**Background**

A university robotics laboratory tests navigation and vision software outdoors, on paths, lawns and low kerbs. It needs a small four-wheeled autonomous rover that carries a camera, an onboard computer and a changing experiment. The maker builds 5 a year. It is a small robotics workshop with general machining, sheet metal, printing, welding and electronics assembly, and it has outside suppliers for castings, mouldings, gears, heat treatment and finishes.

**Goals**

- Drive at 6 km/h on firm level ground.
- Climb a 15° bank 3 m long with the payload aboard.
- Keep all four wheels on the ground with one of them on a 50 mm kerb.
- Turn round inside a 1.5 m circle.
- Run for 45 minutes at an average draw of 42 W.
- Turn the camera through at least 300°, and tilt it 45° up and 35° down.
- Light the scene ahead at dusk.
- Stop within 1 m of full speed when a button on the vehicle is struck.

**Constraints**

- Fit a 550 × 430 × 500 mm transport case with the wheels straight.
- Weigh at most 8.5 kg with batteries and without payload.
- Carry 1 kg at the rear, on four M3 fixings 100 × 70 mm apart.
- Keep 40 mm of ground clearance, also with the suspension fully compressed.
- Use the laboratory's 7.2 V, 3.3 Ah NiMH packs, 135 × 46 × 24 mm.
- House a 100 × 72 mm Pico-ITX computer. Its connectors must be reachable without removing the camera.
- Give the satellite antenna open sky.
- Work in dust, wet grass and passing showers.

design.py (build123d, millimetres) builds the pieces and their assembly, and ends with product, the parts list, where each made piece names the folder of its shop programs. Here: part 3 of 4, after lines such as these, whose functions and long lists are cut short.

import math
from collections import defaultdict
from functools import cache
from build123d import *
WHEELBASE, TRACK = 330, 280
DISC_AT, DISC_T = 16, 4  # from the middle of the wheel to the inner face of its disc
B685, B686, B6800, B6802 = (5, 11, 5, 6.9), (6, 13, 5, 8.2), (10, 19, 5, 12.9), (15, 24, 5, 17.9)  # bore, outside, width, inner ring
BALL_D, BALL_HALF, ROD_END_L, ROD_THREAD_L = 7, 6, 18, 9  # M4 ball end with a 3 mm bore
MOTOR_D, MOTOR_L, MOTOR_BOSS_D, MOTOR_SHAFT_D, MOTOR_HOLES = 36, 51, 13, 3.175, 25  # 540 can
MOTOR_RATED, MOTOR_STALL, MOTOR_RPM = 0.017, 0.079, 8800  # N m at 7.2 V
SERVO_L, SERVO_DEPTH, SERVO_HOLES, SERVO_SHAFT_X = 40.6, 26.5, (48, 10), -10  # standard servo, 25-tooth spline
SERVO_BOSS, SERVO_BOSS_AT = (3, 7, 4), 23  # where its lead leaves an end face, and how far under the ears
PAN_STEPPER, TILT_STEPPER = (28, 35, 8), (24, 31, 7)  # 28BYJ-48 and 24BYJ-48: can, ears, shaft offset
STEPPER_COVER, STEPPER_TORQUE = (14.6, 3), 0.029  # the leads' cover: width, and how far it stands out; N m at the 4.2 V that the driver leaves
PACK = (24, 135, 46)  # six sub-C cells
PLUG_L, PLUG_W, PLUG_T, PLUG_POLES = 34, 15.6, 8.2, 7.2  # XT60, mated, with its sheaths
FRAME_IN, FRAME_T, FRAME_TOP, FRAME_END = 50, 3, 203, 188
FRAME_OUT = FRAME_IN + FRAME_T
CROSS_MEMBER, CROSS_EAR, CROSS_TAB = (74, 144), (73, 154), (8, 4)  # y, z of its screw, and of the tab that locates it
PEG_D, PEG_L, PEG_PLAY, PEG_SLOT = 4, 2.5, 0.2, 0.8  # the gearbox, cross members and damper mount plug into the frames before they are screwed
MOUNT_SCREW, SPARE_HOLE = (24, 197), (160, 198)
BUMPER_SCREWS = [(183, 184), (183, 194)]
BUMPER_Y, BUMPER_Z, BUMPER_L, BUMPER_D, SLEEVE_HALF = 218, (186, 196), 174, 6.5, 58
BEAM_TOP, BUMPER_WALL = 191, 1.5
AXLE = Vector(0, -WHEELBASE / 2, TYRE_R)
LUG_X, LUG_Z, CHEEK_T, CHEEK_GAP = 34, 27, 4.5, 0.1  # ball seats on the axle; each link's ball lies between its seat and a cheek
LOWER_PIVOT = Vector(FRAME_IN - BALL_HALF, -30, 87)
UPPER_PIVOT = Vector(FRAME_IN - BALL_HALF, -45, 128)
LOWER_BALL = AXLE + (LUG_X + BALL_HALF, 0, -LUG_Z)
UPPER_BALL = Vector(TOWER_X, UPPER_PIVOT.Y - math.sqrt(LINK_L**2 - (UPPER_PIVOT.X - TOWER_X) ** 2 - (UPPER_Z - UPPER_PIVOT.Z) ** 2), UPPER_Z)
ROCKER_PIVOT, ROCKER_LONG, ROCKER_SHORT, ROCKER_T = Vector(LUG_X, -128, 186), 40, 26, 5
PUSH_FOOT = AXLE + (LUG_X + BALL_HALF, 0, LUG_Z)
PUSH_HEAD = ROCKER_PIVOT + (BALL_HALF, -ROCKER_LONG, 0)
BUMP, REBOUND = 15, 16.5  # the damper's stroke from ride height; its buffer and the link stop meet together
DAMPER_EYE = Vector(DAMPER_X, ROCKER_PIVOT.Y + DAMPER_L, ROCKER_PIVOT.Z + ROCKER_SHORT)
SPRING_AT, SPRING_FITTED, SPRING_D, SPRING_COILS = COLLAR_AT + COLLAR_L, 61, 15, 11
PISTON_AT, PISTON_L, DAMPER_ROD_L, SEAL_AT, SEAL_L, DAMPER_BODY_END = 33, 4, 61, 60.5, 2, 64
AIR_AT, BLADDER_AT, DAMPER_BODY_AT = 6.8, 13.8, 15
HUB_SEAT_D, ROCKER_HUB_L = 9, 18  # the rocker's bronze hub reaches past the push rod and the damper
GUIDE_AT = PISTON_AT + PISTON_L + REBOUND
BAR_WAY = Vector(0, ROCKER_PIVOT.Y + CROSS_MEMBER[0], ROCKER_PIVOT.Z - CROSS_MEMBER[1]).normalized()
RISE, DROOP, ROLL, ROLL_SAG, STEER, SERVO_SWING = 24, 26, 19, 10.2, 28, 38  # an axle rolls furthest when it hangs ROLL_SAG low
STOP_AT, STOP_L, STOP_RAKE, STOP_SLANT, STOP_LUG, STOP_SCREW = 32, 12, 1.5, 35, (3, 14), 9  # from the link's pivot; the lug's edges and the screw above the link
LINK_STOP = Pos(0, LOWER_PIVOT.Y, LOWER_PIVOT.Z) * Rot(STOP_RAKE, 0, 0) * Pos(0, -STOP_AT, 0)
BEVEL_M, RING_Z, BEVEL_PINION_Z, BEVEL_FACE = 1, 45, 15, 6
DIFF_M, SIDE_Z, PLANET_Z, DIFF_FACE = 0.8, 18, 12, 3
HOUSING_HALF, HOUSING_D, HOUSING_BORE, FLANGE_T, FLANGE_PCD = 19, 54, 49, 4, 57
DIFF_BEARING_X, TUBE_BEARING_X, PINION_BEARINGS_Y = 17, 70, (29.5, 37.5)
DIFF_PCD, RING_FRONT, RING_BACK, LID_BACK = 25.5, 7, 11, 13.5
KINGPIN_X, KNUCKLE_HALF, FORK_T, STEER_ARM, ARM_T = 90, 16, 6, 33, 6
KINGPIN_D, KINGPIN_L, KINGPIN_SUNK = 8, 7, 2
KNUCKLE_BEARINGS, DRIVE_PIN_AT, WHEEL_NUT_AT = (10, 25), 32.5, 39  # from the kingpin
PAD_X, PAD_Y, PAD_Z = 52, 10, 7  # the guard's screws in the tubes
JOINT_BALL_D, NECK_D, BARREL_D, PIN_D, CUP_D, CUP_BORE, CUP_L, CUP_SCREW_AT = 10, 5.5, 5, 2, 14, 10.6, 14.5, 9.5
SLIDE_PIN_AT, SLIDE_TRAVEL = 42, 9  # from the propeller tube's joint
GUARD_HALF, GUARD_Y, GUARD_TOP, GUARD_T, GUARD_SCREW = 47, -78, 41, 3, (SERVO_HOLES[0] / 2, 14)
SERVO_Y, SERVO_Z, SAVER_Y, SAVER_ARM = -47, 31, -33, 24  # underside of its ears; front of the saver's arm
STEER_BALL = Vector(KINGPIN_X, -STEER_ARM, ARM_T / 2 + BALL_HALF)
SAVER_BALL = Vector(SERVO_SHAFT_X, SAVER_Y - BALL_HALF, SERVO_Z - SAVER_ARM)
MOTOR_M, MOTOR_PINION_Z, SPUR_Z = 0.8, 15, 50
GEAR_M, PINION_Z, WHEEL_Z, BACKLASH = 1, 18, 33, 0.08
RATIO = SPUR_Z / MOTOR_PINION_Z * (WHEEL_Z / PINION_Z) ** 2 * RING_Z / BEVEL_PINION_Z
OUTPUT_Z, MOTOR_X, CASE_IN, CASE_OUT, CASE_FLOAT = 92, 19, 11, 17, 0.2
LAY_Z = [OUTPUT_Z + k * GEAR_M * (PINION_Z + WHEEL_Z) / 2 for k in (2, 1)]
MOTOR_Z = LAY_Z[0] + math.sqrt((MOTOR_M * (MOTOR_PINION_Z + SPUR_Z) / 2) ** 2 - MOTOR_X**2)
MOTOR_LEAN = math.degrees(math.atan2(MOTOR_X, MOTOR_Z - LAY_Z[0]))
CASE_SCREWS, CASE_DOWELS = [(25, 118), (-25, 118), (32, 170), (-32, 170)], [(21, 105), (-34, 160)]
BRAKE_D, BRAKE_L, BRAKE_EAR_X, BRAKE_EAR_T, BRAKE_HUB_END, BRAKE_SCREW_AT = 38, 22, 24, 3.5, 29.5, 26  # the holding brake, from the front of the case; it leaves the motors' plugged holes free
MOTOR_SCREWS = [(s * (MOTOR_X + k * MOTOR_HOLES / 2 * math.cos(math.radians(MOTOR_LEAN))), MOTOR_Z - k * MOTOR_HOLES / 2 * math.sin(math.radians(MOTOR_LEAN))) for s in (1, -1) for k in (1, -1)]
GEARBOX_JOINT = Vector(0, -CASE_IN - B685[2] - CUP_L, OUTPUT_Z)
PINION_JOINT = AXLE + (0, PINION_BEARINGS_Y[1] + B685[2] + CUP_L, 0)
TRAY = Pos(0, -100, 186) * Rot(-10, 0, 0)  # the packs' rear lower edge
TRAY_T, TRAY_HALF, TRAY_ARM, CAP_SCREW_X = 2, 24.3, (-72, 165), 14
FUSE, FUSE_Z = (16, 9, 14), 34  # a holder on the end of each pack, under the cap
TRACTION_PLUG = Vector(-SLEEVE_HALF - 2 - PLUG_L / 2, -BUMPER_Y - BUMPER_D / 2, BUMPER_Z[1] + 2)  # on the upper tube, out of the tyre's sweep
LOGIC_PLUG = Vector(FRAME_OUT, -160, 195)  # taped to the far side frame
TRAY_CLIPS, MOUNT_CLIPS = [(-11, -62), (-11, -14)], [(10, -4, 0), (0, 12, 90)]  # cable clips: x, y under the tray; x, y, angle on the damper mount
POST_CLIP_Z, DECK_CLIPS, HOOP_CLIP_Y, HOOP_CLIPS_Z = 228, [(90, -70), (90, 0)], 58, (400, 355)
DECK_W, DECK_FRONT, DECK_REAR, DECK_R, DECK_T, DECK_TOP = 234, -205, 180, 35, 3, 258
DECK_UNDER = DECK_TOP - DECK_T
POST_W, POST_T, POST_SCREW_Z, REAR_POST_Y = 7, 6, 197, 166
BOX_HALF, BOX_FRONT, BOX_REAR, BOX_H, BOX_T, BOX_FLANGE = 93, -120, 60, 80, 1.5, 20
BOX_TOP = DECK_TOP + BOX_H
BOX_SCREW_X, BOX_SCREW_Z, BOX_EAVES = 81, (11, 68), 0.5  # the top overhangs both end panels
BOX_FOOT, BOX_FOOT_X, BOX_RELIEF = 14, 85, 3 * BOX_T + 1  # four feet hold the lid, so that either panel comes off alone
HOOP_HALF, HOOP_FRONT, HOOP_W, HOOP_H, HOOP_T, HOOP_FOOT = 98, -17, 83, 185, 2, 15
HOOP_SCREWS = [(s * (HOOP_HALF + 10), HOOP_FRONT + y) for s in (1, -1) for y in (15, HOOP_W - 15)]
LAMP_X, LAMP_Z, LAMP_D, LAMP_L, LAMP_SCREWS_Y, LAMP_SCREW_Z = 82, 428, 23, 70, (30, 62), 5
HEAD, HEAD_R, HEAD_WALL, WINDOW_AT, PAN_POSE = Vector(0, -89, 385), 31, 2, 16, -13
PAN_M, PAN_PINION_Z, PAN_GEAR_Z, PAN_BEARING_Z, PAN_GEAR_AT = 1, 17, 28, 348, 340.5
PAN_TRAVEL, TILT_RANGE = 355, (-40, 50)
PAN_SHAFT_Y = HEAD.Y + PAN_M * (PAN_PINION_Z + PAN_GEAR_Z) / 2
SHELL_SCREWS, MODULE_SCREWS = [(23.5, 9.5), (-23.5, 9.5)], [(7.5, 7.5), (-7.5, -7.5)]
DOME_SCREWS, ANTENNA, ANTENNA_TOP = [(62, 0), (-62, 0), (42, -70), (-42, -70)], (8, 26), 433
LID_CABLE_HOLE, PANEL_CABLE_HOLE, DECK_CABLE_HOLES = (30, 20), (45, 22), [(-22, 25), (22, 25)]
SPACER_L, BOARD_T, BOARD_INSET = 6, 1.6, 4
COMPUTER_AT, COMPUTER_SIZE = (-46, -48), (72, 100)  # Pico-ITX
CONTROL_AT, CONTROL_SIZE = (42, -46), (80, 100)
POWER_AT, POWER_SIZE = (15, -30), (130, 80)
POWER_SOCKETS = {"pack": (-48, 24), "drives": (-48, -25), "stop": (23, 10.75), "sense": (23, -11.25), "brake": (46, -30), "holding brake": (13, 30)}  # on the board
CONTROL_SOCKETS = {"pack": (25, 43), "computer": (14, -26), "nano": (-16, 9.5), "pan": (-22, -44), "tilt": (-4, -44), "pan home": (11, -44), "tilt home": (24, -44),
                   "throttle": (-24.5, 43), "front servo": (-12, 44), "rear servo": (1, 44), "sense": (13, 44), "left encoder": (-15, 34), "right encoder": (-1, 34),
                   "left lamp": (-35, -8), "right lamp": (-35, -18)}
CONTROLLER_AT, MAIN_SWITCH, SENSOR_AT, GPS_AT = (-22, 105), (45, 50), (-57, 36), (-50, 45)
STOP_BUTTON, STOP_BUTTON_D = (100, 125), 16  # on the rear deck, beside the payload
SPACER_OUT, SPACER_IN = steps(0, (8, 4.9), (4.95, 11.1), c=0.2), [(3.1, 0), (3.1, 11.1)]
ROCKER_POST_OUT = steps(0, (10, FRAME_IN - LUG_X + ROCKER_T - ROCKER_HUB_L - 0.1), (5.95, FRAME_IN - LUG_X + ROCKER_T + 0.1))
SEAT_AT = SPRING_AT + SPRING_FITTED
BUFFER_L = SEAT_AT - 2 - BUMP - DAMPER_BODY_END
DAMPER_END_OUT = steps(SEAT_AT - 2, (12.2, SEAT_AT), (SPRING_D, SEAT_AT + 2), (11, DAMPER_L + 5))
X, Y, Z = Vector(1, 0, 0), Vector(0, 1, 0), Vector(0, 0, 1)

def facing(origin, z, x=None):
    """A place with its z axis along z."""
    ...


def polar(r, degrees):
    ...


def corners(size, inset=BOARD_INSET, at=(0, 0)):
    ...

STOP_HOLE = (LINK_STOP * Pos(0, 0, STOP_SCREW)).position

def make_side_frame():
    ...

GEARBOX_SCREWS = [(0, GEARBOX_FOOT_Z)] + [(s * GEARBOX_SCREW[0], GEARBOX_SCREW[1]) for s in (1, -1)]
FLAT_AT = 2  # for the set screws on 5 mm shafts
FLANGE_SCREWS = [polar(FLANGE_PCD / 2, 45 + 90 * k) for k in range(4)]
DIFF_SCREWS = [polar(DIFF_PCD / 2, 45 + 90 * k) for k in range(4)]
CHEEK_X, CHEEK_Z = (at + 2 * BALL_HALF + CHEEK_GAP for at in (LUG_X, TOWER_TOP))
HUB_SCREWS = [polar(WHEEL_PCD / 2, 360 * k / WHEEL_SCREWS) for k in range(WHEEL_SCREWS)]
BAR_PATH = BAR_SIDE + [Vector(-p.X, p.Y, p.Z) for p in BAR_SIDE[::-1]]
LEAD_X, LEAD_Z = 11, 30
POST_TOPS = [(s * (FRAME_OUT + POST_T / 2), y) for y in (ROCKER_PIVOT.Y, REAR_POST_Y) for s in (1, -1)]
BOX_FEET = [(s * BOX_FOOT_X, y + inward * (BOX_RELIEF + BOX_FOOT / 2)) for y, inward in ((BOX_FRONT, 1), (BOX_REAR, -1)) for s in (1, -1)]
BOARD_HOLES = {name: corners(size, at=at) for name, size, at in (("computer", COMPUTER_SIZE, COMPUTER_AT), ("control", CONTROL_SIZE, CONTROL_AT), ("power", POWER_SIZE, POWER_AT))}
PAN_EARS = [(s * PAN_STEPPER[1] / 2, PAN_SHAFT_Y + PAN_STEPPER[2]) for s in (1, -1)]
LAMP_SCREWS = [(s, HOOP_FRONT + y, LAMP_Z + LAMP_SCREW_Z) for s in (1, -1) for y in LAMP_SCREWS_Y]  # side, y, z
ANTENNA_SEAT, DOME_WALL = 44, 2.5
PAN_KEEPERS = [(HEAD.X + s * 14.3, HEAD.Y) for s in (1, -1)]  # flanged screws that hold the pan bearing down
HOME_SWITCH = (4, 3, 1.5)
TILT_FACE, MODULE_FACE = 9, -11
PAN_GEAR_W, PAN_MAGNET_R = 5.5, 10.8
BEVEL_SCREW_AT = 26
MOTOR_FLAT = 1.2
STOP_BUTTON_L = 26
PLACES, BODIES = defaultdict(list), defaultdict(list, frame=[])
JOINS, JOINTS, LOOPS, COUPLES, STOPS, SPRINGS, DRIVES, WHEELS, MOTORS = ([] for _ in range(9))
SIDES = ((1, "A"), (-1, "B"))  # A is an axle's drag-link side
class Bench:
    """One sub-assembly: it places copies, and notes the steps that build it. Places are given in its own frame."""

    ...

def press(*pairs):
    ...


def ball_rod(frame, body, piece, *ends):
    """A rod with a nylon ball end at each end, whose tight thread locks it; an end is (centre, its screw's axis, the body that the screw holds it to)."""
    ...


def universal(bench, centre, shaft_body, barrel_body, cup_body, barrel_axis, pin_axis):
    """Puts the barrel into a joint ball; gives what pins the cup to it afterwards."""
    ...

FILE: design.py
def build_gearbox():
    box = Bench("gearbox")
    plate = box.put("Motor plate", facing((0, CASE_OUT, 0), -Y, X))
    for x, z in CASE_DOWELS:
        box.put("Pin 3x12", facing((x, CASE_OUT, z), -Y), way=-Y, travel=10, join=(plate, "press"))
    pinions = []
    for s, name in ((1, "left motor"), (-1, "right motor")):
        face, lean = Vector(s * MOTOR_X, CASE_OUT, MOTOR_Z), math.radians(MOTOR_LEAN)
        tooth = MOTOR_LEAN * (1 + SPUR_Z / MOTOR_PINION_Z) % (360 / MOTOR_PINION_Z)
        flat = Vector(s * polar(1, tooth)[1], 0, polar(1, tooth)[0])
        motor = [box.fit("Motor", facing(face, -Y, (s * math.cos(lean), 0, -math.sin(lean)))), box.fit("Motor rotor", facing(face, -Y, flat), name)]
        box.step(motor, Y, 25)
        for x, z in MOTOR_SCREWS:
            if x * s > 0:
                box.screw("Screw M3x10", (x, CASE_IN, z), -Y)
        pinions.append((name, motor, box.put("Motor pinion", facing((face.X, -1, MOTOR_Z), Y, flat), name, -Y, 15)))
        box.put("Set screw M3x4", facing(Vector(face.X, 1.5, MOTOR_Z) + flat * (MOTOR_FLAT + 4), flat), name, flat, 8)
        box.joint(name, "hinge", "frame", name, face, Y)
    shafts, gears, far_rings = [], [], []
    near_rings = [box.bearing(685, (0, CASE_IN, z), Y, name, "frame", -Y, 8) for name, z in zip(("first lay shaft", "second lay shaft", "output"), (*LAY_Z, OUTPUT_Z))]
    for name, piece, wheel, z, y in (("first lay shaft", "First lay shaft", "Spur gear", LAY_Z[0], 4), ("second lay shaft", "Second lay shaft", "Reduction gear", LAY_Z[1], -2.5),
                                     ("output", "Output shaft", "Reduction gear", OUTPUT_Z, -10)):
        bench = Bench(name)
        shafts.append(bench.put(piece, facing((0, 0, z), Y, X), name))
        gears.append(bench.put(wheel, facing((0, y, z), Y, Z), name, -Y if name == "output" else Y, 25, (shafts[-1], "press")))
        near, far = near_rings.pop(0), bench.bearing(685, (0, -CASE_IN, z), -Y, name, "frame", -Y, 40)
        press((near[0], shafts[-1]), (far[0], shafts[-1]), (near[1], plate))
        far_rings.append(far[1])
        box.add(bench, -Y, 45)
        box.joint(name, "hinge", "frame", name, (0, 0, z), Y)
    case = box.put("Gearbox case", facing((0, 0, 0), -Y, X), way=-Y, travel=60)
    press(*((ring, case) for ring in far_rings))
    for x, z in CASE_SCREWS:
        box.screw("Screw M3x30", (x, 3 - CASE_OUT, z), -Y)
    for x, z in MOTOR_SCREWS:
        box.put("Blanking plug", facing((x, -CASE_OUT, z), -Y), way=-Y, travel=7, join=(case, "press"))
    brake = facing((0, -CASE_OUT, LAY_Z[0]), -Y, X)
    box.step([box.fit("Holding brake", brake), box.fit("Brake rotor", brake, "first lay shaft")], -Y, 35)
    for s in (1, -1):
        box.screw("Tapping screw 2.9x9.5", (s * BRAKE_EAR_X, -CASE_OUT - BRAKE_EAR_T, LAY_Z[0]), -Y)
    box.put("Set screw M3x4", facing((FLAT_AT + 4, -CASE_OUT - BRAKE_SCREW_AT, LAY_Z[0]), X), "first lay shaft", X, 8)
    COUPLES.append({"follows": "second lay shaft", "drive": "output", "ratio": -WHEEL_Z / PINION_Z, "between": [shafts[1], gears[2]]})
    COUPLES.append({"follows": "first lay shaft", "drive": "second lay shaft", "ratio": -WHEEL_Z / PINION_Z, "between": [shafts[0], gears[1]]})
    for name, motor, pinion in pinions:
        COUPLES.append({"follows": name, "drive": "first lay shaft", "ratio": -SPUR_Z / MOTOR_PINION_Z, "between": [pinion, gears[0]]})
        MOTORS.append(motor)
    return box


def build_propeller_shaft(end, turn):
    way = (PINION_JOINT - GEARBOX_JOINT).normalized()
    tube, slider = (Bench(f"{end} propeller {half}", turn) for half in ("tube", "slider"))
    for bench, piece, centre, inward, mouth, cup_body in ((tube, "Propeller tube", GEARBOX_JOINT, way, -Y, "output"), (slider, "Propeller slider", PINION_JOINT, -way, Y, f"{end} pinion")):
        shaft = bench.put(piece, facing(centre, inward, X), bench.name)
        pin = universal(bench, centre, bench.name, bench.name + " barrel", cup_body, X, Z)
        pin(bench.put("Drive cup", facing(centre, mouth, X), cup_body, -mouth, 14))
    tube.add(slider, way, 26)
    cross = X.cross(way)
    tube.put("Pin 2x8", facing(GEARBOX_JOINT + way * SLIDE_PIN_AT - cross * 4, cross), slider.name, cross, 12, (shaft, "press"))
    tube.joint(f"{end} gearbox joint pin", "hinge", "output", tube.name + " barrel", GEARBOX_JOINT, Z)
    tube.joint(f"{end} gearbox joint barrel", "hinge", tube.name + " barrel", tube.name, GEARBOX_JOINT, X)
    tube.joint(f"{end} propeller slide", "slide", tube.name, slider.name, GEARBOX_JOINT + way * SLIDE_PIN_AT, way, range=[-SLIDE_TRAVEL, SLIDE_TRAVEL])
    tube.joint(f"{end} pinion joint barrel", "hinge", slider.name, slider.name + " barrel", PINION_JOINT, X)
    for s in (1, -1):  # the pin bears at both ends
        tube.loop(slider.name + " barrel", f"{end} pinion", PINION_JOINT + Z * s * 2, Z)
    return tube


def build_differential(end, frame):
    diff, body = Bench(f"{end} differential", frame), f"{end} differential"
    case = diff.put("Differential case", facing((0, 0, 0), X, Y), body)
    sides = [diff.put("Side gear", facing((0, 0, 0), X, Y), f"{end} half shaft A", -X, 20)]
    planets = [diff.put("Planet gear", facing((0, 0, 0), Z * s, X), f"{end} planet {side}", -X, 20) for s, side in SIDES]
    diff.put("Pin 3x30", Pos(0, 0, -15), body, Z, 33, (case, "press"))
    sides.append(diff.put("Side gear", facing((0, 0, 0), -X, Y), f"{end} half shaft B", -X, 12))
    crown = diff.put("Ring gear", facing((0, 0, 0), -X, Y), body, -X, 12)
    lid = diff.put("Differential lid", facing((0, 0, 0), -X, Y), body, -X, 12)
    for y, z in DIFF_SCREWS:
        diff.screw("Screw M3x12", (-LID_BACK, y, z), -X, body)
    rings = [diff.bearing(6800, X * s * DIFF_BEARING_X, X * s, body, f"{end} axle", X * s) for s, _ in SIDES]
    press((rings[0][0], case), (rings[1][0], lid))
    diff.joint(f"{end} ring gear", "hinge", f"{end} axle", body, (0, 0, 0), X)
    for s, side in SIDES:
        diff.joint(f"{end} half shaft {side}", "hinge", body, f"{end} half shaft {side}", X * s * 12, X)
        diff.joint(f"{end} planet {side}", "hinge", body, f"{end} planet {side}", Z * s * 7, Z * s)
    for (s, side), planet in zip(SIDES, planets):
        COUPLES.append({"follows": f"{end} planet {side}", "drive": f"{end} half shaft A", "ratio": -SIDE_Z / PLANET_Z, "between": [planet, sides[0]]})
    COUPLES.append({"follows": f"{end} half shaft B", "drive": f"{end} planet A", "ratio": PLANET_Z / SIDE_Z, "between": [sides[1], planets[0]]})
    return diff, crown, [pair[1] for pair in rings]


def build_steering(end, frame):
    """Guard, servo, saver and drag link."""
    guard, axle, horn = Bench(f"{end} guard", frame), f"{end} axle", f"{end} servo"
    guard.put("Axle guard", Location(), axle)
    mounted, shaft = Bench(f"{end} servo on posts", frame), Vector(SERVO_SHAFT_X, SERVO_Y, SERVO_Z)
    servo = [mounted.fit("Servo", facing((0, SERVO_Y, SERVO_Z), Y, X), axle), mounted.fit("Servo shaft", facing(shaft, Y), horn)]
    mounted.step(servo)
    for s, _ in SIDES:
        mounted.put("Servo post", Pos(s * GUARD_SCREW[0], 0, 0), axle, X * s, 12)
    for x, z in corners(SERVO_HOLES, 0):
        mounted.screw("Tapping screw 2.9x9.5", (x, SERVO_Y + 2.5, SERVO_Z + z), Y, axle)
    guard.add(mounted, Z, 45)
    for s, _ in SIDES:
        guard.screw("Tapping screw 2.9x13", (s * GUARD_SCREW[0], GUARD_Y, GUARD_SCREW[1]), -Y, axle)
    drag, _ = ball_rod(frame, f"{end} drag link", "Drag link", (SAVER_BALL, Y, horn), (STEER_BALL, Z, f"{end} knuckle A"))
    guard.add(drag, (STEER_BALL - SAVER_BALL).normalized(), 75)
    guard.put("Servo saver", facing(shaft, Y, -Z), horn, Y, 12, (servo[1], "press"))  # a splined push fit under the screw
    guard.screw("Screw M3x8", (SERVO_SHAFT_X, SAVER_Y + 3, SERVO_Z), Y, horn)
    guard.screw("Screw M3x20", (SERVO_SHAFT_X, SAVER_Y + 3, SAVER_BALL.Z), Y, horn)
    guard.screw("Lock nut M3", SAVER_BALL - Y * BALL_HALF, -Y, horn)
    guard.joint(f"{end} steering", "hinge", axle, horn, shaft, Y, range=[-SERVO_SWING, SERVO_SWING])
    guard.joint(f"{end} drag link", "ball", horn, drag.name, SAVER_BALL, STEER_BALL - SAVER_BALL)
    guard.loop(drag.name, f"{end} knuckle A", STEER_BALL, Z, type="ball")
    DRIVES.append({"joint": f"{end} steering", "by": servo, "rated": 0.6, "peak": 1.2, "speed": 260})
    return guard


def build_axle(end, turn):
    frame = turn * Pos(AXLE)
    axle, body, pinion = Bench(f"{end} axle", frame), f"{end} axle", f"{end} pinion"
    housing = axle.put("Axle housing", Location(), body)
    drive = Bench(pinion, frame)
    shaft = drive.put("Pinion shaft", facing((0, 0, 0), Y, X), pinion)
    bevel = drive.put("Bevel pinion", facing((0, 0, 0), Y, X), pinion, -Y, 16)
    drive.put("Set screw M3x4", facing((FLAT_AT + 4, BEVEL_SCREW_AT, 0), X), pinion, X, 8)
    rings = [drive.bearing(685, Y * PINION_BEARINGS_Y[0], Y, pinion, body, Y, 25)]
    axle.add(drive, path=[[34 * c for c in axle.way(-Y)], [45 * c for c in axle.way(X)]])
    rings.append(axle.bearing(685, Y * PINION_BEARINGS_Y[1], Y, pinion, body, Y, 16))
    press(*((pair[0], shaft) for pair in rings), *((pair[1], housing) for pair in rings))
    diff, crown, diff_rings = build_differential(end, frame)
    axle.add(diff, -X, 50)
    axle.joint(pinion, "hinge", body, pinion, Y * PINION_BEARINGS_Y[1], Y)
    COUPLES.append({"follows": pinion, "drive": f"{end} ring gear", "ratio": RING_Z / BEVEL_PINION_Z, "between": [bevel, crown]})
    for (s, side), diff_ring in zip(SIDES, diff_rings):
        out, kingpin = X * s, X * s * KINGPIN_X
        half, barrel, knuckle, wheel = (f"{end} {part} {side}" for part in ("half shaft", "wheel barrel", "knuckle", "wheel"))
        shimmed = Bench(f"{end} axle tube {side}", frame)
        tube = shimmed.put("Axle tube", Rot(0, 0, 90 - 90 * s), body)
        shimmed.put("Differential shim", facing(out * (DIFF_BEARING_X + B6800[2]), out), body, -out, 8)
        axle.add(shimmed, out, 12)
        for y, z in FLANGE_SCREWS:
            axle.screw("Tapping screw 2.9x13", (s * (HOUSING_HALF + FLANGE_T), y, z), out, body)
        shafts = Bench(half, frame)
        shaft = shafts.put("Half shaft", facing(kingpin, -out, Z * s), half)
        pin = universal(shafts, kingpin, half, barrel, wheel, Z, Y)
        stub = shafts.put("Stub axle", spindle := facing(kingpin, out, -Z * s), wheel, out, 14)
        pin(stub)
        rings = shafts.bearing(686, out * TUBE_BEARING_X, out, half, body, -out, 76)
        press((diff_ring, tube), (rings[0], shaft), (rings[1], tube))
        axle.add(shafts, out, 100)
        carrier = Bench(knuckle, frame)
        upright = carrier.put("Knuckle", Pos(kingpin) * Rot(0, 90 - 90 * s, 0), knuckle)
        for at, way in zip(KNUCKLE_BEARINGS, (-out, out)):
            rings = carrier.bearing(686, kingpin + out * at, out, wheel, knuckle, way, 26)
            press((rings[0], stub), (rings[1], upright))
        axle.add(carrier, out, 58)
        for up in (Z, -Z):
            axle.put("Kingpin bush", facing(kingpin + up * (KNUCKLE_HALF - KINGPIN_SUNK), up), knuckle, up, 10)
            axle.screw("Tapping screw 2.9x13", kingpin + up * (KNUCKLE_HALF - KINGPIN_SUNK + KINGPIN_L), up, knuckle)
        axle.put("Pin 2x14", facing(kingpin + out * DRIVE_PIN_AT - Y * 7, Y), wheel, Y, 16, (stub, "press"))
        axle.put("Wheel hub", spindle, wheel, out, 20)
        axle.screw("Lock nut M5", kingpin + out * WHEEL_NUT_AT, out, wheel, 35)
        axle.joint(f"{end} kingpin {side}", "hinge", body, knuckle, kingpin, Z, range=[-STEER, STEER])
        STOPS.extend({"joint": f"{end} kingpin {side}", "at": lock, "between": [upright, tube]} for lock in (-STEER, STEER))
        axle.joint(wheel, "hinge", knuckle, wheel, out * TRACK / 2, axle.way(X))
        axle.joint(barrel, "hinge", half, barrel, kingpin, Z)
        axle.loop(barrel, wheel, kingpin + Y * 6, Y)
    axle.add(build_steering(end, frame), -Y, 70)
    for x, z in corners((2 * PAD_X, 2 * PAD_Z), 0):
        axle.screw("Tapping screw 2.9x13", (x, -PAD_Y - 4, z), -Y, body)
    balls = [Vector(s * STEER_BALL.X, STEER_BALL.Y, -STEER_BALL.Z) for s, _ in SIDES]
    tie, _ = ball_rod(frame, f"{end} tie rod", "Tie rod", *((ball, Z, f"{end} knuckle {side}") for ball, (_, side) in zip(balls, SIDES)))
    axle.add(tie, X, 200)
    for ball, (s, side), piece, top in zip(balls, SIDES, ("Screw M3x35", "Screw M3x25"), (STEER_BALL.Z + BALL_HALF, ARM_T / 2)):
        axle.screw(piece, (ball.X, ball.Y, top), Z, f"{end} knuckle {side}")
        axle.screw("Lock nut M3", ball - Z * BALL_HALF, -Z, f"{end} knuckle {side}")
    axle.joint(tie.name, "ball", f"{end} knuckle A", tie.name, balls[0], X)
    axle.loop(tie.name, f"{end} knuckle B", balls[1], Z, type="ball")
    for s, side in SIDES:
        lower, upper, low_ball, up_ball = (mirrored(p, s) - AXLE for p in (LOWER_PIVOT, UPPER_PIVOT, LOWER_BALL, UPPER_BALL))
        link, _ = ball_rod(frame, f"{end} lower link {side}", "Link", (lower, X, "frame"), (low_ball, X, body))
        axle.add(link, -Z, 20)
        axle.screw("Tapping screw 2.9x25", (s * (CHEEK_X + CHEEK_T), 0, -LUG_Z), X * s, body)
        top, _ = ball_rod(frame, f"{end} upper link {side}", "Link", (upper, X, "frame"), (up_ball, Z, body))
        axle.add(top, X * s, 16)
        axle.screw("Tapping screw 2.9x25", (up_ball.X, up_ball.Y, CHEEK_Z + CHEEK_T), Z, body)
        axle.joint(link.name, "ball", "frame", link.name, lower, X)
        axle.loop(link.name, body, low_ball, X, type="ball")
        if s > 0:
            swing = lambda drop: round(math.degrees(math.asin(drop / (upper.Y - up_ball.Y))), 2)
            axle.joint(f"{end} heave", "ball", "frame", top.name, upper, X, range={"turn": [-swing(RISE), swing(DROOP)]}, lifted=True)
            axle.joint(f"{end} roll", "ball", top.name, body, up_ball, Y, range={"turn": [-ROLL, ROLL]}, after={f"{end} heave.turn": swing(ROLL_SAG)}, lifted=True)
        else:
            axle.joint(top.name, "ball", "frame", top.name, upper, X)
            axle.loop(top.name, body, up_ball, Z, type="ball")
    return axle


def mirrored(p, s):
    return Vector(s * p.X, p.Y, p.Z)

def build_damper(name, frame, coil):
    """From the cap's eye along z. It is filled full with silicone oil of 150 cSt, the rod out, and bled as the bladder seats."""
    damper, rod = Bench(name, frame), Bench(name + " rod", frame)
    body = damper.put("Damper body", Location(), name)
    damper.put("Rod seal", Pos(0, 0, SEAL_AT + SEAL_L / 2), name, -Z, 55)
    guide = damper.put("Rod guide", Location(), name, -Z, 55, (body, "press"))
    shaft = rod.put("Damper rod", Location(), rod.name)
    piston = rod.put("Piston", Location(), rod.name, -Z, 8)
    damper.add(rod, -Z, 85)
    damper.put("Spring collar", Location(), name, -Z, 14)
    cap = Bench(name + " cap", frame)
    cap.put("Damper cap", Location(), name)
    cap.put("Bladder", Pos(0, 0, BLADDER_AT - 0.15), name, Z, 12)
    damper.add(cap, -Z, 12)
    buffer = damper.put("Bump stop", Pos(0, 0, DAMPER_END_OUT[0][1] - BUFFER_L), rod.name, Z, 20, (shaft, "press"))
    spring = damper.put(coil, Pos(0, 0, SPRING_AT), name, Z, 80)
    damper.put("Damper end", Location(), rod.name, Z, 14)
    SPRINGS.append({"copy": spring, "from": [name, damper.point(Z * SPRING_AT)], "to": [rod.name, damper.point(Z * SEAT_AT)]})
    damper.joint(name, "hinge", "frame", name, (0, 0, 0), X)
    damper.joint(name + " stroke", "slide", name, rod.name, Z * (GUIDE_AT + SEAL_AT) / 2, Z, range=[-BUMP, REBOUND], lifted=True)
    STOPS.append({"joint": name + " stroke", "at": REBOUND, "between": [piston, guide]})
    STOPS.append({"joint": name + " stroke", "at": -BUMP, "between": [buffer, body]})
    return damper


def hang_axle(rover, end, turn):
    """Joins an axle to the frame, with its links and push rods."""
    side_bench = Bench(end, turn)
    side_bench.steps = rover.steps
    side_bench.add(build_axle(end, turn), -Y, 200)
    side_bench.put("Set screw M3x5", facing(PINION_JOINT + (FLAT_AT + 5, -CUP_SCREW_AT, 0), X), f"{end} pinion", X, 8)
    for s, side in SIDES:
        out, rocker = X * s, f"{end} rocker {side}"
        for pivot in (LOWER_PIVOT, UPPER_PIVOT):
            side_bench.screw("Screw M3x20", (s * FRAME_OUT, pivot.Y, pivot.Z), out)
            side_bench.screw("Lock nut M3", mirrored(pivot, s) - out * BALL_HALF, -out)
        side_bench.put("Link stop", LINK_STOP * Rot(0, 0, 90 - 90 * s), way=(LINK_STOP * Pos(-Y)).position - LINK_STOP.position, travel=STOP_L + 3)
        side_bench.screw("Tapping screw 2.9x13", STOP_HOLE + out * (FRAME_OUT + 3), out)
        foot, head = mirrored(PUSH_FOOT, s), mirrored(PUSH_HEAD, s)
        push, _ = ball_rod(turn, f"{end} push rod {side}", "Push rod", (foot, X, f"{end} axle"), (head, X, rocker))
        side_bench.add(push, Z, 110)
        side_bench.screw("Tapping screw 2.9x22", foot + out * BALL_HALF, out, f"{end} axle")
        side_bench.screw("Screw M3x16", head + out * BALL_HALF, out, rocker)
        side_bench.joint(push.name, "ball", f"{end} axle", push.name, foot, X)
        side_bench.loop(push.name, rocker, head, X, type="ball")


def fit_rockers(rover, end, turn):
    """Both rockers, with their dampers, are hooked on the anti-roll bar and slid in from the end of the frame."""
    bench, pair, pivot = Bench(end, turn), Bench(f"{end} rockers", turn), Vector(0, ROCKER_PIVOT.Y, ROCKER_PIVOT.Z)
    bench.steps = rover.steps
    bar = pair.put("Anti-roll bar", Location())
    for s, side in SIDES:
        out, name = X * s, f"{end} rocker {side}"
        rocker = Bench(name, turn)
        plate = rocker.put("Rocker", facing(pivot + X * (s * (LUG_X - ROCKER_T / 2) + ROCKER_T / 2), -X, -Y), name)
        rocker.put("Rocker hub", facing(pivot + out * (LUG_X - ROCKER_T), out), name, out, 8, (plate, "press"))
        rocker.put("Rocker post", facing(pivot + out * FRAME_IN, -out), way=out, travel=22)
        rocker.screw("Flange screw M3x6", pivot + out * (FRAME_IN - ROCKER_POST_OUT[-1][1]), -out)
        eye, damper = mirrored(DAMPER_EYE, s), f"{end} damper {side}"
        shock = build_damper(damper, turn * facing(eye, -Y, X), f"{end.capitalize()} spring")
        shock.frame = turn
        for y, holder in ((pivot.Y, name), (eye.Y, "frame")):
            shock.put("Damper bush", facing((s * LUG_X, y, eye.Z), out), holder, -out, 10)
        rocker.add(shock, out, 15)
        bush_end = Vector(s * (LUG_X + SPACER_OUT[-1][1]), pivot.Y, eye.Z)
        rocker.screw("Flange screw M3x16", bush_end, out, name)
        pair.add(rocker, -out, 10)
        bench.loop(damper + " rod", name, (eye.X, pivot.Y, eye.Z), X)
        bench.joint(name, "hinge", "frame", name, pivot + out * (LUG_X - ROCKER_T + ROCKER_HUB_L / 2), X)
    SPRINGS.append({"copy": bar, "from": [f"{end} rocker A", bench.point(BAR_PATH[0])], "to": [f"{end} rocker B", bench.point(BAR_PATH[-1])]})
    bench.add(pair, path=[[13 * c for c in bench.way(BAR_WAY)], [190 * c for c in bench.way(-Y)]])
    for s, _ in SIDES:
        out, bush_end = X * s, Vector(s * (LUG_X + SPACER_OUT[-1][1]), DAMPER_EYE.Y, DAMPER_EYE.Z)
        bench.screw("Flange tapping screw 2.9x22", bush_end, out)
        bench.put(f"{end.capitalize()} post", facing((s * (FRAME_OUT + POST_T / 2) + POST_T / 2, pivot.Y, 0), -X, -Y), way=out, travel=15)
        bench.screw("Screw M3x16", pivot + out * (FRAME_OUT + POST_T), out)
        bench.screw("Screw M3x10", (s * (FRAME_OUT + POST_T), pivot.Y, POST_SCREW_Z), out)


def mount_wheels(rover, end, turn):
    for s, side in SIDES:
        name, centre = f"{end} wheel {side}", turn * Pos(AXLE + X * s * TRACK / 2)
        wheel = Bench(name + " with tyre", centre * facing((0, 0, 0), X * s, -Z * s))
        rim = wheel.put("Rim", Location(), name)
        tyre = wheel.put("Tyre", wheel.frame.inverse() * facing(centre.position, -X), name, Z, 110, (rim, "glue"))
        rover.add(wheel, wheel.way(Z), 80)
        wheel.steps = rover.steps
        for x, y in HUB_SCREWS:
            wheel.screw("Screw M3x10", (x, y, DISC_AT + DISC_T), Z, name)
        WHEELS.append([name, tyre])
    gain = 0.8 * RATIO
    DRIVES.append({"joint": f"{end} ring gear", "by": MOTORS[end == "rear"], "rated": round(MOTOR_RATED * gain, 2), "peak": round(MOTOR_STALL * gain, 2), "speed": round(6 * MOTOR_RPM / RATIO, -1)})


def build_camera():
    head, cradle = (Bench(name, Pos(HEAD) * Rot(0, 0, PAN_POSE)) for name in ("head", "cradle"))
    holder = cradle.put("Tilt cradle", Location(), "camera")
    stepper = [cradle.fit("Tilt stepper", facing(X * TILT_FACE, X, -Z), "camera"), cradle.fit("Tilt stepper shaft", facing(X * TILT_FACE, X, Y), "head")]
    cradle.step(stepper, X, 25)
    for s in (1, -1):
        cradle.screw("Tapping screw 2.2x6.5", (TILT_FACE, TILT_STEPPER[2], s * TILT_STEPPER[1] / 2), X, "camera")
    cradle.put("Camera module", Location(), "camera", -Y, 10)
    for x, z in MODULE_SCREWS:
        cradle.screw("Tapping screw 2.2x6.5", (x, MODULE_FACE - 1.6, z), -Y, "camera")
    cradle.put("Home magnet", facing((-11.9, 10, 0), -X), "camera", -X, 5, (holder, "glue"))
    back = head.put("Head back", Location(), "head")
    head.put("Home switch", facing((-15, 10, 0), X, Y), "head", X, 5, (back, "glue"))
    head.add(cradle, -Y, 45)
    front = head.put("Head front", Location(), "head", -Y, 35)
    for x, z in SHELL_SCREWS:
        head.screw("Tapping screw 2.2x9.5", (x, 4, z), Y, "head", 25)
    head.put("Window", Location(), "head", -Y, 20, (front, "glue"))
    pan_range = [s * PAN_TRAVEL / 2 - PAN_POSE for s in (-1, 1)]
    head.joint("pan", "hinge", "frame", "head", Z * (PAN_BEARING_Z + 2.5 - HEAD.Z), Z, range=pan_range)
    head.joint("tilt", "hinge", "head", "camera", (0, 0, 0), -X, range=TILT_RANGE)
    STOPS.extend({"joint": "tilt", "at": end, "between": [holder, back]} for end in TILT_RANGE)
    DRIVES.append({"joint": "tilt", "by": stepper, "rated": STEPPER_TORQUE, "peak": STEPPER_TORQUE, "speed": 60})
    base = Bench("camera")
    dome = base.put("Camera base", Pos(0, 0, BOX_TOP))
    rings = base.bearing(6802, (HEAD.X, HEAD.Y, PAN_BEARING_Z), Z, "head", "frame", Z, 25)
    for x, y in PAN_KEEPERS:
        base.screw("Flange tapping screw 2.2x6.5", (x, y, PAN_BEARING_Z + B6802[2]), Z)
    base.add(head, Z, 30)
    STOPS.extend({"joint": "pan", "at": end, "between": [back, dome]} for end in pan_range)
    under = Pos(HEAD.X, HEAD.Y, PAN_GEAR_AT) * Rot(0, 0, PAN_POSE)
    gear = base.put("Pan gear", under, "head", -Z, 14, (back, "glue"))
    base.put("Home magnet", under * Pos(0, -PAN_MAGNET_R, 0), "head", -Z, 5, (gear, "glue"))
    press((rings[0], back), (rings[1], dome))
    base.put("Antenna", Pos(*ANTENNA, BOX_TOP + ANTENNA_SEAT), way=Z, travel=16)
    base.screw("Antenna nut", (*ANTENNA, BOX_TOP + ANTENNA_SEAT - 8), -Z)
    base.put("Dome gasket", Pos(0, 0, BOX_TOP), way=-Z, travel=10, join=(dome, "glue"))
    return base, gear


def build_lid():
    lid, under = Bench("lid"), BOX_TOP - BOX_T
    sheet = lid.put("Box lid", Pos(0, 0, DECK_TOP))
    for x, y, z, inward in [(s * BOX_SCREW_X, y + 2 * BOX_T * inward, DECK_TOP + z, inward) for s in (1, -1) for y, inward in ((BOX_FRONT, 1), (BOX_REAR, -1)) for z in BOX_SCREW_Z]:
        lid.put("Clinch nut", facing((x, y, z), Y * inward), join=(sheet, "press"), path=[[0, 3 * inward, 0], [-x / 3, 0, 0], [0, -20 * inward, 0]])
    for x, y in BOX_FEET:
        lid.put("Clinch nut", Pos(x, y, DECK_TOP + BOX_T), join=(sheet, "press"), path=[[0, 0, 3], [-x / 3, 0, 0], [0, 0, -20]])
    for s, _ in SIDES:
        for y, inward in ((BOX_FRONT, 1), (BOX_REAR, -1)):
            lid.put("Corner seal", facing((s * BOX_HALF, y + inward * (BOX_RELIEF + BOX_T) / 2, BOX_TOP), Z, X * s), join=(sheet, "glue"), in_place="poured")
    lid.put("Lid grommet", Pos(*LID_CABLE_HOLE, under), way=Z, travel=10)
    lid.put("Neck grommet", Pos(HEAD.X, HEAD.Y, under), way=Z, travel=10)
    spin = Rot(0, 0, 90 - PAN_POSE * PAN_GEAR_Z / PAN_PINION_Z)
    stepper = [lid.fit("Pan stepper", Pos(0, PAN_SHAFT_Y, under)), lid.fit("Pan stepper shaft", Pos(0, PAN_SHAFT_Y, under) * spin, "pan pinion")]
    lid.step(stepper, -Z, 15)
    for x, y in PAN_EARS:
        lid.screw("Screw M3x8", (x, y, under - 0.8), -Z)
        lid.screw("Lock nut M3", (x, y, BOX_TOP), Z)
    pinion = lid.put("Pan pinion", Pos(0, PAN_SHAFT_Y, PAN_GEAR_AT) * spin, "pan pinion", Z, 10, (stepper[1], "press"))
    lid.put("Home switch", Pos(HEAD.X, HEAD.Y - PAN_MAGNET_R, BOX_TOP), way=Z, travel=5, join=(sheet, "glue"))  # straight ahead, half way between the stops
    camera, gear = build_camera()
    lid.add(camera, Z, 20)
    for x, y in DOME_SCREWS:
        lid.screw("Tapping screw 2.9x9.5", (x, y, under), -Z)
    lid.joint("pan pinion", "hinge", "frame", "pan pinion", (0, PAN_SHAFT_Y, under), Z)
    COUPLES.append({"follows": "pan pinion", "drive": "pan", "ratio": -PAN_GEAR_Z / PAN_PINION_Z, "between": [pinion, gear]})
    torque = round(0.9 * STEPPER_TORQUE * PAN_GEAR_Z / PAN_PINION_Z, 3)
    DRIVES.append({"joint": "pan", "by": stepper, "rated": torque, "peak": torque, "speed": 55})
    return lid


def build_deck():
    deck = Bench("deck")
    plate = deck.put("Deck", Pos(0, 0, DECK_UNDER))
    for x, y in DECK_CABLE_HOLES:
        deck.put("Deck grommet", Pos(x, y, DECK_UNDER), way=Z, travel=10)
    boards = (("power", "Power board", POWER_AT, DECK_UNDER, -Z), ("computer", "Computer", COMPUTER_AT, DECK_TOP, Z), ("control", "Control board", CONTROL_AT, DECK_TOP, Z))
    for key, _, _, z, up in boards:
        for x, y in BOARD_HOLES[key]:
            deck.screw("Standoff", (x, y, z), up)
    for key, piece, at, z, up in boards:
        deck.put(piece, facing(Vector(*at, z) + up * SPACER_L, up, X), way=up, travel=20)
        for x, y in BOARD_HOLES[key]:
            deck.screw("Thread lock screw M3x5", Vector(x, y, z) + up * (SPACER_L + BOARD_T), up)
    for piece, at, z, up in (("Speed controller", CONTROLLER_AT, DECK_UNDER, -Z), ("Navigation sensor", SENSOR_AT, DECK_TOP, Z)):
        deck.put(piece, facing((*at, z), up, X), way=up, travel=10, join=(plate, "glue"))  # foam tape
    for x, y in DECK_CLIPS:
        deck.put("Cable clip", facing((x, y, DECK_UNDER), -Z, X), way=-Z, travel=10, join=(plate, "glue"))
    deck.put("Stop button", Pos(*STOP_BUTTON, DECK_TOP), way=Z, travel=STOP_BUTTON_L + 3)
    deck.screw("Button nut", (*STOP_BUTTON, DECK_UNDER), -Z, travel=STOP_BUTTON_L)
    deck.add(build_lid(), Z, 90)
    for x, y in BOX_FEET:
        deck.screw("Screw M3x8", (x, y, DECK_UNDER), -Z)
    hoop = Bench("hoop")
    strip = hoop.put("Hoop", Pos(0, 0, DECK_TOP))
    for s in (1, -1):
        holder = hoop.put("Lamp holder", place := Pos(s * LAMP_X, HOOP_FRONT, LAMP_Z) * Rot(0, 90 - 90 * s, 0), way=-X * s, travel=20)
        hoop.put("Lamp", place, way=-Y, travel=10, join=(holder, "glue"))
    for s, y, z in LAMP_SCREWS:
        hoop.screw("Tapping screw 2.9x9.5", (s * HOOP_HALF, y, z), X * s)
    hoop.put("GPS antenna", Pos(*GPS_AT, DECK_TOP + HOOP_H), way=Z, travel=10, join=(strip, "glue"))  # on the roof, which is its ground plane, under open sky
    for s, _ in SIDES:
        for z in HOOP_CLIPS_Z:
            hoop.put("Cable clip", facing((s * (HOOP_HALF - HOOP_T), HOOP_CLIP_Y, z), -X * s, Y), way=-X * s, travel=10, join=(strip, "glue"))
    deck.add(hoop, Z, 190)
    for x, y in HOOP_SCREWS:
        deck.screw("Thread lock screw M3x5", (x, y, DECK_TOP + HOOP_T), Z)
    return deck


def shut_box(rover):
    """The last step: every lead has been plugged in through the box's two open ends."""
    for piece, y, out in (("Front panel", BOX_FRONT, -Y), ("Rear panel", BOX_REAR, Y)):
        panel = Bench(piece.lower(), facing(Vector(0, y, DECK_TOP) - out * BOX_T, out, X * -out.Y))
        panel.put(piece, Location())
        if piece == "Rear panel":
            panel.put("Lid grommet", Pos(*PANEL_CABLE_HOLE, 0), way=Z, travel=10)
            for part, way in (("Main switch", -Z), ("Switch nut", Z)):
                panel.put(part, Pos(*MAIN_SWITCH, BOX_T), way=way, travel=18)
        rover.add(panel, path=[list(out * 3), list(out * 20 + Z * 20)])
        for s, _ in SIDES:
            for z in BOX_SCREW_Z:
                rover.screw("Thread lock screw M3x5", (s * BOX_SCREW_X, y, DECK_TOP + z), out, travel=30)


# ---------------------------------------------------------------- Wiring
def cable(d, finish, *points):
    """Through points (x, y, z) on the frame, or (body, point); it leaves each in line with its neighbours."""
    stops = [(p[0], Vector(p[1])) if isinstance(p, tuple) and isinstance(p[0], str) else ("frame", Vector(p)) for p in points]
    legs = [(b[1] - a[1]).normalized() for a, b in zip(stops, stops[1:])]
    ways = [(a + b).normalized() for a, b in zip(legs[:1] + legs, legs + legs[-1:])]
    return {"d": d, "finish": finish, "through": [[body, [round(v, 2) for v in at], [round(v, 3) for v in way]] for (body, at), way in zip(stops, ways)]}


def control(socket, dx=0, height=7):
    """The last two points of a lead that drops into a socket of the control board."""
    at = Vector(*CONTROL_AT, DECK_TOP + SPACER_L + BOARD_T) + Vector(*CONTROL_SOCKETS[socket]) + X * dx
    return at + Z * (height + 10), at + Z * height


def power(socket, dx=0, dy=0, drop=7):
    x, y = POWER_SOCKETS[socket]
    return Vector(POWER_AT[0] + x + dx, POWER_AT[1] - y + dy, DECK_UNDER - SPACER_L - BOARD_T - drop)


def grommet(s, dx, dy):
    """Up through the deck's left or right grommet."""
    x, y = DECK_CABLE_HOLES[s > 0]
    return [(x + dx, y + dy, z) for z in (DECK_UNDER - 7, DECK_TOP + 8)]


def mount_clip(k):
    x, y, angle = MOUNT_CLIPS[k]
    return Pos(x, y, MOUNT_SCREW[1] - 1) * Rot(0, 0, angle)


def wiring():
    red, black, orange, grey, ribbon = "#c0281e plastic", "black plastic", "#d9701e plastic", "grey plastic", "#b8892e plastic"
    cables, (ex, ey) = [], CONTROLLER_AT
    host = lambda dx, dz: [(COMPUTER_AT[0] + dx, COMPUTER_AT[1] + COMPUTER_SIZE[1] / 2 + dy, DECK_TOP + SPACER_L + dz) for dy in (12, 0)]
    on_tray = lambda *points: [(TRAY * Pos(p)).position for p in points]
    end, clip = -PACK[1], 2.9  # a lead lies this far above the foot of its clip
    for s in (1, -1):  # each pack's plus goes straight into its fuse
        cables.append(cable(3, red, *on_tray((s * 18, end, 14), (s * 18, end - 4, 19), (s * 17, end - FUSE[1] / 2, FUSE_Z - FUSE[2] / 2))))
    for finish, k in ((red, 1), (black, -1)):
        pack = lambda s: on_tray((s * LEAD_X, end - FUSE[1], FUSE_Z - 1), (s * (LEAD_X + 1), end - 16, FUSE_Z - 1)) if k > 0 else on_tray((s * LEAD_X, end, 21), (s * LEAD_X, end - 9, 24.5), (s * (LEAD_X + 1), end - 16, 26))
        traction = lambda x: TRACTION_PLUG + (x, -PLUG_T / 2, k * PLUG_POLES / 2)
        logic = lambda y: LOGIC_PLUG + (PLUG_T / 2, y, k * PLUG_POLES / 2)
        cables.append(cable(4, finish, *pack(-1), (-28, -248, 232 + 2.5 * k), (-44, -230, 215 + 2.2 * k), (-60, -214, 207 + 2.1 * k), (-84, -211, 207 + 2.1 * k), (-100, -213, 206 + 2.4 * k),
                            (-104, -221, 202.5 + 3 * k), traction(-PLUG_L / 2 - 4) + Z * 0.7, traction(-PLUG_L / 2)))
        under_tray = on_tray(*((x + 1.9 * k, y + dy, -TRAY_T - clip) for x, y in TRAY_CLIPS for dy in (-5, 5)))  # inside the frames, on nylon, away from every edge
        cables.append(cable(3.5, finish, traction(PLUG_L / 2), traction(PLUG_L / 2 + 3) - Y * 1.8, (-48 + 1.5 * k, -229, 191 + 2 * k), (-36 + 2.2 * k, -226, 178.5), (-27 + 2.2 * k, -213, 177), (-21 + 2 * k, -202, 186),
                            (-16 + 2 * k, -191, 194.5), (-13 + 1.9 * k, -179, 194), *under_tray, (-13 + 2 * k, -93, 181), (-20 + 2 * k, -82, 195), (-27 + 2.5 * k, -81, 220),
                            power("pack", 3.6 * k, -28, 10), power("pack", 3.6 * k, -16, 4), power("pack", 3.6 * k, -2, 4)))
        cables.append(cable(4, finish, *pack(1), (32, -246, 233 + 2.5 * k), (64, -224, 212 + 2.2 * k), (69, -203, 201 + 2.5 * k), logic(-PLUG_L / 2 - 10) + X * 4, logic(-PLUG_L / 2)))
        post = [(FRAME_OUT + POST_T + clip, ROCKER_PIVOT.Y - 1.4 * k, POST_CLIP_Z + dz) for dz in (-12, -4, 6)]
        under_deck = [(x + 1.4 * k, y + dy, DECK_UNDER - clip) for x, y in DECK_CLIPS for dy in (-5, 5)]
        way = [logic(PLUG_L / 2), logic(PLUG_L / 2 + 4) + (1.5, 0, 0.5), (63, -132 - k, 203 + k), *post, (67 + k, -119 - k, 247), (80 + k, -94 - k, 250), *under_deck, (78, 23 + 1.4 * k, 250), (40, 27 + 1.4 * k, 241), *grommet(1, 5.5, 1.4 * k)]
        terminal = lambda side: [Vector(-MAIN_SWITCH[0] + 4 * side, BOX_REAR - dy, DECK_TOP + MAIN_SWITCH[1]) for dy in (24, 16)]
        if k > 0:  # over the main switch, with slack to take its panel off
            cables.append(cable(2.4, finish, *way, (26, 24, 298), (0, 6, 316), (-42, 14, 314), *terminal(-1)))
            cables.append(cable(2.4, finish, *terminal(1)[::-1], (-32, 22, 316), (5, 16, 322), (52, 2, 304), *control("pack", -2, 10)))
        else:
            cables.append(cable(2.4, finish, *way, (44, 18, 290), *control("pack", 2, 10)))
        cables.append(cable(3.5, finish, power("drives", 3.6 * k, 2, 4), power("drives", 3.6 * k, 15, 4), power("drives", 3.6 * k, 30, 4), (-36 + 4 * k, 50, 234), (ex - 8 + 3 * k, ey - 36, 245), (ex - 8 + 3 * k, ey - 24, 246)))
        for s in (-1, 1):  # speed controller to both motors
            lean = math.radians(MOTOR_LEAN)
            tab = Vector(s * (MOTOR_X + k * 13 * math.cos(lean)), CASE_OUT + MOTOR_L + 3.5, MOTOR_Z - k * 13 * math.sin(lean))
            x = ex + 4 * s + 9 * k
            cables.append(cable(3, red if k == s else orange, (x, ey + 24, 246), (x, ey + 34, 240), (0.6 * x, ey + 28, 223 + 2 * s), (x / 2 + 4 * s, ey - 2, 208 + 4 * k), (tab.X * 0.9, tab.Y + 13, tab.Z + 22), tab + (s * k, 4.5, 5), tab))
        cables.append(cable(3, red if k > 0 else orange, tab, tab + (0.5, 6, 6), (20 + 5 * k, 74, 192), (24 + 2 * k, 54, 222), (48 + 2.5 * k, 22, 227), power("brake", 2.5 * k, 3, 20), power("brake", 2.5 * k, drop=11)))  # and on to the brake
        cables.append(cable(1.8, finish, *control("computer", -2 * k, 10)[::-1], (25, -72 + 2 * k, 292), (COMPUTER_AT[0] + 30, -70 + 2 * k, 282), (COMPUTER_AT[0] + 30, -70 + 2 * k, DECK_TOP + SPACER_L + BOARD_T)))
        button = Vector(STOP_BUTTON[0] + 3 * k, STOP_BUTTON[1], DECK_TOP - STOP_BUTTON_L)
        cables.append(cable(1.4, orange, button, button + (0, -2, -5), (90 + k, 104, 231), (66 + k, 64, 246), (46 + k, 8, 226), power("stop", 0, -1.25 * k, 17), power("stop", 0, -1.25 * k)))
    cables.append(cable(2.6, orange, power("sense"), power("sense", drop=16), (30, 8, 229), *grommet(1, 1, -5.5), (36, 10, 286), *control("sense")))
    coil = Vector(12, -34, LAY_Z[0] + 14.7)  # on the holding brake's round
    cables.append(cable(2, black, coil, coil + (3, -1, 4), (20, -44, 178), (22, -48, 198), (24, -52, 216), power("holding brake", drop=16), power("holding brake")))
    cables.append(cable(4, orange, (ex + 10, ey - 24, 247), (ex + 10, ey - 36, 243), (-15, 44, 236), *grommet(-1, 3, 3), (-4, 16, 290), *control("throttle", 0, 10)))
    # Lamps and GPS antenna: down the hoop's legs, and into the rear panel from below, so that the rain drips off
    inlet, leg, roof = Vector(-PANEL_CABLE_HOLE[0], BOX_REAR, DECK_TOP + PANEL_CABLE_HOLE[1]), HOOP_HALF - HOOP_T - clip, DECK_TOP + HOOP_H

    def down(s, dy):
        clipped = [(s * leg, HOOP_CLIP_Y + dy, z + dz) for z in HOOP_CLIPS_Z for dz in (5, -5)]
        low = [(90, 67, 325), (89, 68, 282), (78, 67, 264), (60, 66, 261), (40, 66, 261), (-10, 66, 261), (-32, 75, 266)] if s > 0 else [(-90 + dy, 68, 328), (-76 + dy, 72, 282), (-60, 77 + dy, 267)]
        return [*clipped, *low, *(inlet + (dy + 2 * s, y, z) for y, z in ((12, -3), (3, 0), (-8, 0)))]

    for s, name in ((1, "left"), (-1, "right")):
        tail = Vector(s * MOTOR_X, CASE_OUT + MOTOR_L + 9, MOTOR_Z)
        cables.append(cable(2.5, orange, tail, tail + Y * 7, tail + (0, 10, 24), (s * 17, 60, 218), (s * 19, 34, 234), *grommet(s, -0.5, 4.5 * s), (s * 8 + 14, 8, 296), *control(f"{name} encoder")))
        lamp = Vector(s * LAMP_X, HOOP_FRONT + LAMP_L, LAMP_Z)
        cables.append(cable(2, black, lamp - Y * (LAMP_L - 4), lamp - Y * 8, lamp + Y, (s * 88, 59, 420), *down(s, s * 0.6 - 0.6), (-28, 20 + 2 * s, 292), (-6, -25 + 3 * s, 302), *control(f"{name} lamp")))
    patch = Vector(GPS_AT[0] - 12.5, GPS_AT[1] + 8, roof + 2)
    cables.append(cable(1.8, black, patch, patch + (-7, 1.5, -0.5), (-82, 65, roof + 2), (-87, 70, roof - 6), (-91, 65, 420), *down(-1, 1.2), (-34, 42, 275), (SENSOR_AT[0] + 24, SENSOR_AT[1] + 8, DECK_TOP + 6), (SENSOR_AT[0] + 18, SENSOR_AT[1] + 8, DECK_TOP + 5)))
    for end, s in (("front", 1), ("rear", -1)):  # each steering servo, with a loop for the axle's travel
        outlet = Vector(SERVO_L / 2 + SERVO_BOSS[0], SERVO_Y - SERVO_BOSS_AT, SERVO_Z)
        on_axle = [(f"{end} axle", (s * p.X, s * p.Y, p.Z)) for p in (AXLE + outlet + step for step in ((0, 0, 0), (6, 0, 1), (9, 2, 12), (2, 26, 26)))]
        loop = [(s * x, s * y, z) for x, y, z in ((22, -168, 152), (20, -135, 150), (12, -105, 168), (10, -88, 178))]
        held = [(mount_clip(s < 0) * Pos(0, s * dy, clip)).position for dy in (-5, 5)]
        rest = [(10, -66, 198), (10, -24, 205), *held, (13, 10, 210), (17, 18, 230)] if s > 0 else [(-12, 66, 200), (-15, 26, 205), *held, (14, 15, 206), (17, 21, 230)]
        way = [*loop, *rest, *grommet(1, -4.5, -1.6 * s), (26 - 6 * s, 12, 288), *control(f"{end} servo")]
        for k, finish in enumerate((black, red, ribbon)):  # three twisted cores
            twist = lambda n: Vector(*polar(0.7, 120 * k + 100 * n), 0.6 * math.sin(2 * k + n))
            cables.append(cable(1.2, finish, *((body, Vector(p) + twist(n)) for n, (body, p) in enumerate(on_axle)), *(Vector(p) + twist(n + len(on_axle)) for n, p in enumerate(way))))
    head = lambda body, *points: [(body, (Pos(HEAD) * Rot(0, 0, PAN_POSE) * Pos(p)).position) for p in points]
    neck = lambda x, y: head("head", (x, y, -26), (x, y, -42)) + [(HEAD.X + x, HEAD.Y + y, BOX_TOP - 8)]
    for k, finish in ((1, ribbon), (-1, orange)):  # the tilt stepper's two windings; under the neck each lead has a loop for the pan
        cables.append(cable(1.7, finish, *head("camera", (k, 22, 0), (k, 25.5, -2)), *head("head", (2 + k, 22, -13), (2 + k, 10, -20)), *neck(1.8 + 0.9 * k, 1.8 - 0.5 * k), (-8 + k, -100, 306), (18, -106 + 2 * k, 300), *control("tilt", 1.5 * k)))
    cables.append(cable(1.4, grey, *head("head", (-14.3, 12, 0), (-14.3, 15, -2), (-15.5, 15, -11), (-11, 7, -21), (-5, 3, -23)), *neck(-2, 2), (-4, -104, 312), (40, -108, 304), *control("tilt home")))
    cables.append(cable(2.4, black, *head("camera", (0, MODULE_FACE - 1, -10), (0, MODULE_FACE - 1, -14)), *head("head", (0, -5, -21)), *neck(-0.5, -2), (-30, -80, 305), (-60, 10, 298), *host(-17, 8)))
    gx, gy = LID_CABLE_HOLE
    home = Vector(HEAD.X + HOME_SWITCH[0] / 2, HEAD.Y - PAN_MAGNET_R, BOX_TOP + 1)
    cables.append(cable(1.2, grey, home, home + (6, 0, 0.3), (24, -88, BOX_TOP + 2), (30, -58, BOX_TOP + 2), (gx, gy - 16, BOX_TOP + 6), (gx, gy - 3, BOX_TOP + 4), (gx, gy - 3, BOX_TOP - 10), (50, -50, 312), *control("pan home")))
    exit_y = PAN_SHAFT_Y + PAN_STEPPER[2] + PAN_STEPPER[0] / 2 + STEPPER_COVER[1]
    cables.append(cable(2.4, ribbon, (0, exit_y, BOX_TOP - 12), (0, exit_y + 8, BOX_TOP - 16), (8, exit_y, 304), (16, -70, 296), *control("pan")))
    cables.append(cable(1.8, black, (*ANTENNA, BOX_TOP + ANTENNA_SEAT - 11), (*ANTENNA, BOX_TOP + 22), (gx, gy + 3.5, BOX_TOP + 4), (gx, gy + 3.5, BOX_TOP - 10), (-10, 22, 305), *host(17, 12)))
    cables.append(cable(2.5, black, (*SENSOR_AT, DECK_TOP + 10), (*SENSOR_AT, DECK_TOP + 17), (SENSOR_AT[0] + 8, SENSOR_AT[1] - 11, DECK_TOP + 22), *host(0, 12)))
    usb = Vector(CONTROL_AT[0] - CONTROL_SIZE[0] / 2, CONTROL_AT[1] + CONTROL_SOCKETS["nano"][1], DECK_TOP + SPACER_L + 8)
    cables.append(cable(3, black, usb, usb - X * 12, (-20, -22, 290), (-40, 12, 290), *host(0, 6)))  # its mini-B plug is angled upward, over the computer's edge
    return cables


def build_rover():
    rover, ends = Bench("rover"), (("front", Location()), ("rear", Rot(0, 0, 180)))
    gearbox = build_gearbox()
    for end, turn in ends:
        half = Bench(end, turn)
        half.steps = gearbox.steps
        half.add(build_propeller_shaft(end, turn), -Y, 15)
        half.put("Set screw M3x5", facing(GEARBOX_JOINT + (FLAT_AT + 5, CUP_SCREW_AT, 0), X), "output", X, 8)
    frames = [rover.put("Side frame", facing((-FRAME_OUT, 0, 0), X, Y))]
    cross_screws = GEARBOX_SCREWS, [(k * MOUNT_SCREW[0], MOUNT_SCREW[1]) for k in (1, -1)], *([(k * CROSS_MEMBER[0], CROSS_MEMBER[1])] for k in (-1, 1))

    def screw_to_frame(s, *groups):
        for y, z in sum(groups, []):
            rover.screw("Tapping screw 2.9x13", (s * FRAME_OUT, y, z), X * s)

    rover.add(gearbox, X, 40)  # each cross piece is plugged into the first frame and screwed to it before the next comes
    screw_to_frame(-1, cross_screws[0])
    bridge = rover.put("Damper mount", Location(), way=X)
    screw_to_frame(-1, cross_screws[1])
    bumpers, tubes = [], []
    for (end, turn), screws in zip(ends, cross_screws[2:]):
        rover.put("Cross member", turn, path=[[PEG_L + 1, 0, 0], list((turn * Pos(0, -60, 0)).position)])
        screw_to_frame(-1, screws)
        bumper = Bench(f"{end} bumper", turn)
        mount = bumper.put("Bumper mount", Location())
        for z in BUMPER_Z:
            tubes.append(bumper.put("Bumper tube", facing((0, -BUMPER_Y, z), X), way=X, travel=160, join=(mount, "glue")))
            for s, _ in SIDES:
                bumper.put("Tube plug", facing((s * BUMPER_L / 2, -BUMPER_Y, z), X * s), way=X * s, travel=8, join=(tubes[-1], "press"))
        bumpers.append(bumper)
    frames.append(rover.put("Side frame", facing((FRAME_IN, 0, 0), X, Y), way=X))
    screw_to_frame(1, *cross_screws)
    holder = Bench("battery tray", TRAY)
    floor = holder.put("Battery tray", Location())
    for x, y in TRAY_CLIPS:  # self-adhesive
        holder.put("Cable clip", facing((x, y, -TRAY_T), -Z, X), way=-Z, travel=10, join=(floor, "glue"))
    rover.add(holder, Z, 60)
    for s in (1, -1):
        rover.screw("Tapping screw 2.9x13", (s * FRAME_OUT, *TRAY_ARM), X * s)
    for (end, turn), bumper, k in zip(ends, bumpers, (-1, 1)):
        fit_rockers(rover, end, turn)
        rover.add(bumper, -Z, 30)
        for s in (1, -1):
            for y, z in BUMPER_SCREWS:
                rover.screw("Tapping screw 2.9x13", (s * FRAME_OUT, k * y, z), X * s)
    rover.screw("Tapping screw 2.9x9.5", (0, -BUMPER_SCREWS[0][0], BEAM_TOP - 2.5), -Z, travel=22)
    for k in range(len(MOUNT_CLIPS)):
        rover.put("Cable clip", mount_clip(k), way=Z, travel=10, join=(bridge, "glue"))
    rover.put("Cable clip", facing((FRAME_OUT + POST_T, ROCKER_PIVOT.Y, POST_CLIP_Z), X, Y), way=X, travel=10, join=("Front post-1", "glue"))
    for end, turn in ends:
        hang_axle(rover, end, turn)
    for end, turn in ends:
        mount_wheels(rover, end, turn)
    tray = Bench("tray", TRAY)
    tray.steps = rover.steps
    for s, fuse, at, out, holder in ((-1, "Traction fuse", TRACTION_PLUG, -Y, tubes[1]), (1, "Logic fuse", LOGIC_PLUG, X, frames[1])):
        pack = Bench(f"pack with {fuse.lower()}", TRAY * Pos(s * (PACK[0] / 2 + 0.05), 0, 0))
        cells = pack.put("Battery", Location())
        pack.put(fuse, Pos(0, -PACK[1] - FUSE[1] / 2, FUSE_Z - FUSE[2] / 2), way=-Y, travel=10, join=(cells, "glue"))
        tray.add(pack, -Y, 140)
        rover.put("Battery plug", facing(at, out, Z), way=out, travel=10, join=(holder, "glue"))  # only the socket is held, by tape
    tray.put("Battery cap", Location(), way=-Y, travel=15)
    for s in (1, -1):
        tray.screw("Tapping screw 2.9x13", (s * CAP_SCREW_X, -PACK[1] - 3, -3.5), -Y)
    rover.add(build_deck(), Z, 60)
    for x, y in POST_TOPS:
        rover.screw("Screw M3x8", (x, y, DECK_TOP), Z)
    shut_box(rover)
    return rover.steps


def made(folder, material, finish, **more):
    return {"folder": folder, "material": material, "finish": finish, **more}


def bought(name, finish=None, grams=None, **more):
    return {"bought": name, **({"finish": finish, "grams": grams} if finish else {}), **more}


def thread(male, d, pitch, start, end):
    """Between two points, or two heights on the z axis."""
    start, end = (p if isinstance(p, tuple) else (0, 0, p) for p in (start, end))
    return {"male": male, "d": d, "pitch": pitch, "from": start, "to": end}


def scene(seconds, roll, steering=(0, 0), strokes=(0, 0, 0, 0), pan=0, tilt=0):
    """A step of the show. steering: front and rear servo; strokes: the four dampers, front left first; less than 0 lifts that wheel."""
    dampers = [f"{end} damper {side} stroke" for end in ("front", "rear") for _, side in SIDES]
    return {"move": {"roll": roll, "front steering": steering[0], "rear steering": steering[1], "pan": pan, "tilt": tilt, **dict(zip(dampers, strokes))}, "seconds": seconds}


if __name__ == "__main__":
    order = build_rover()
    assembly = Compound(children=[
        *[at * make_side_frame() for at in PLACES["Side frame"]],  # Side frame
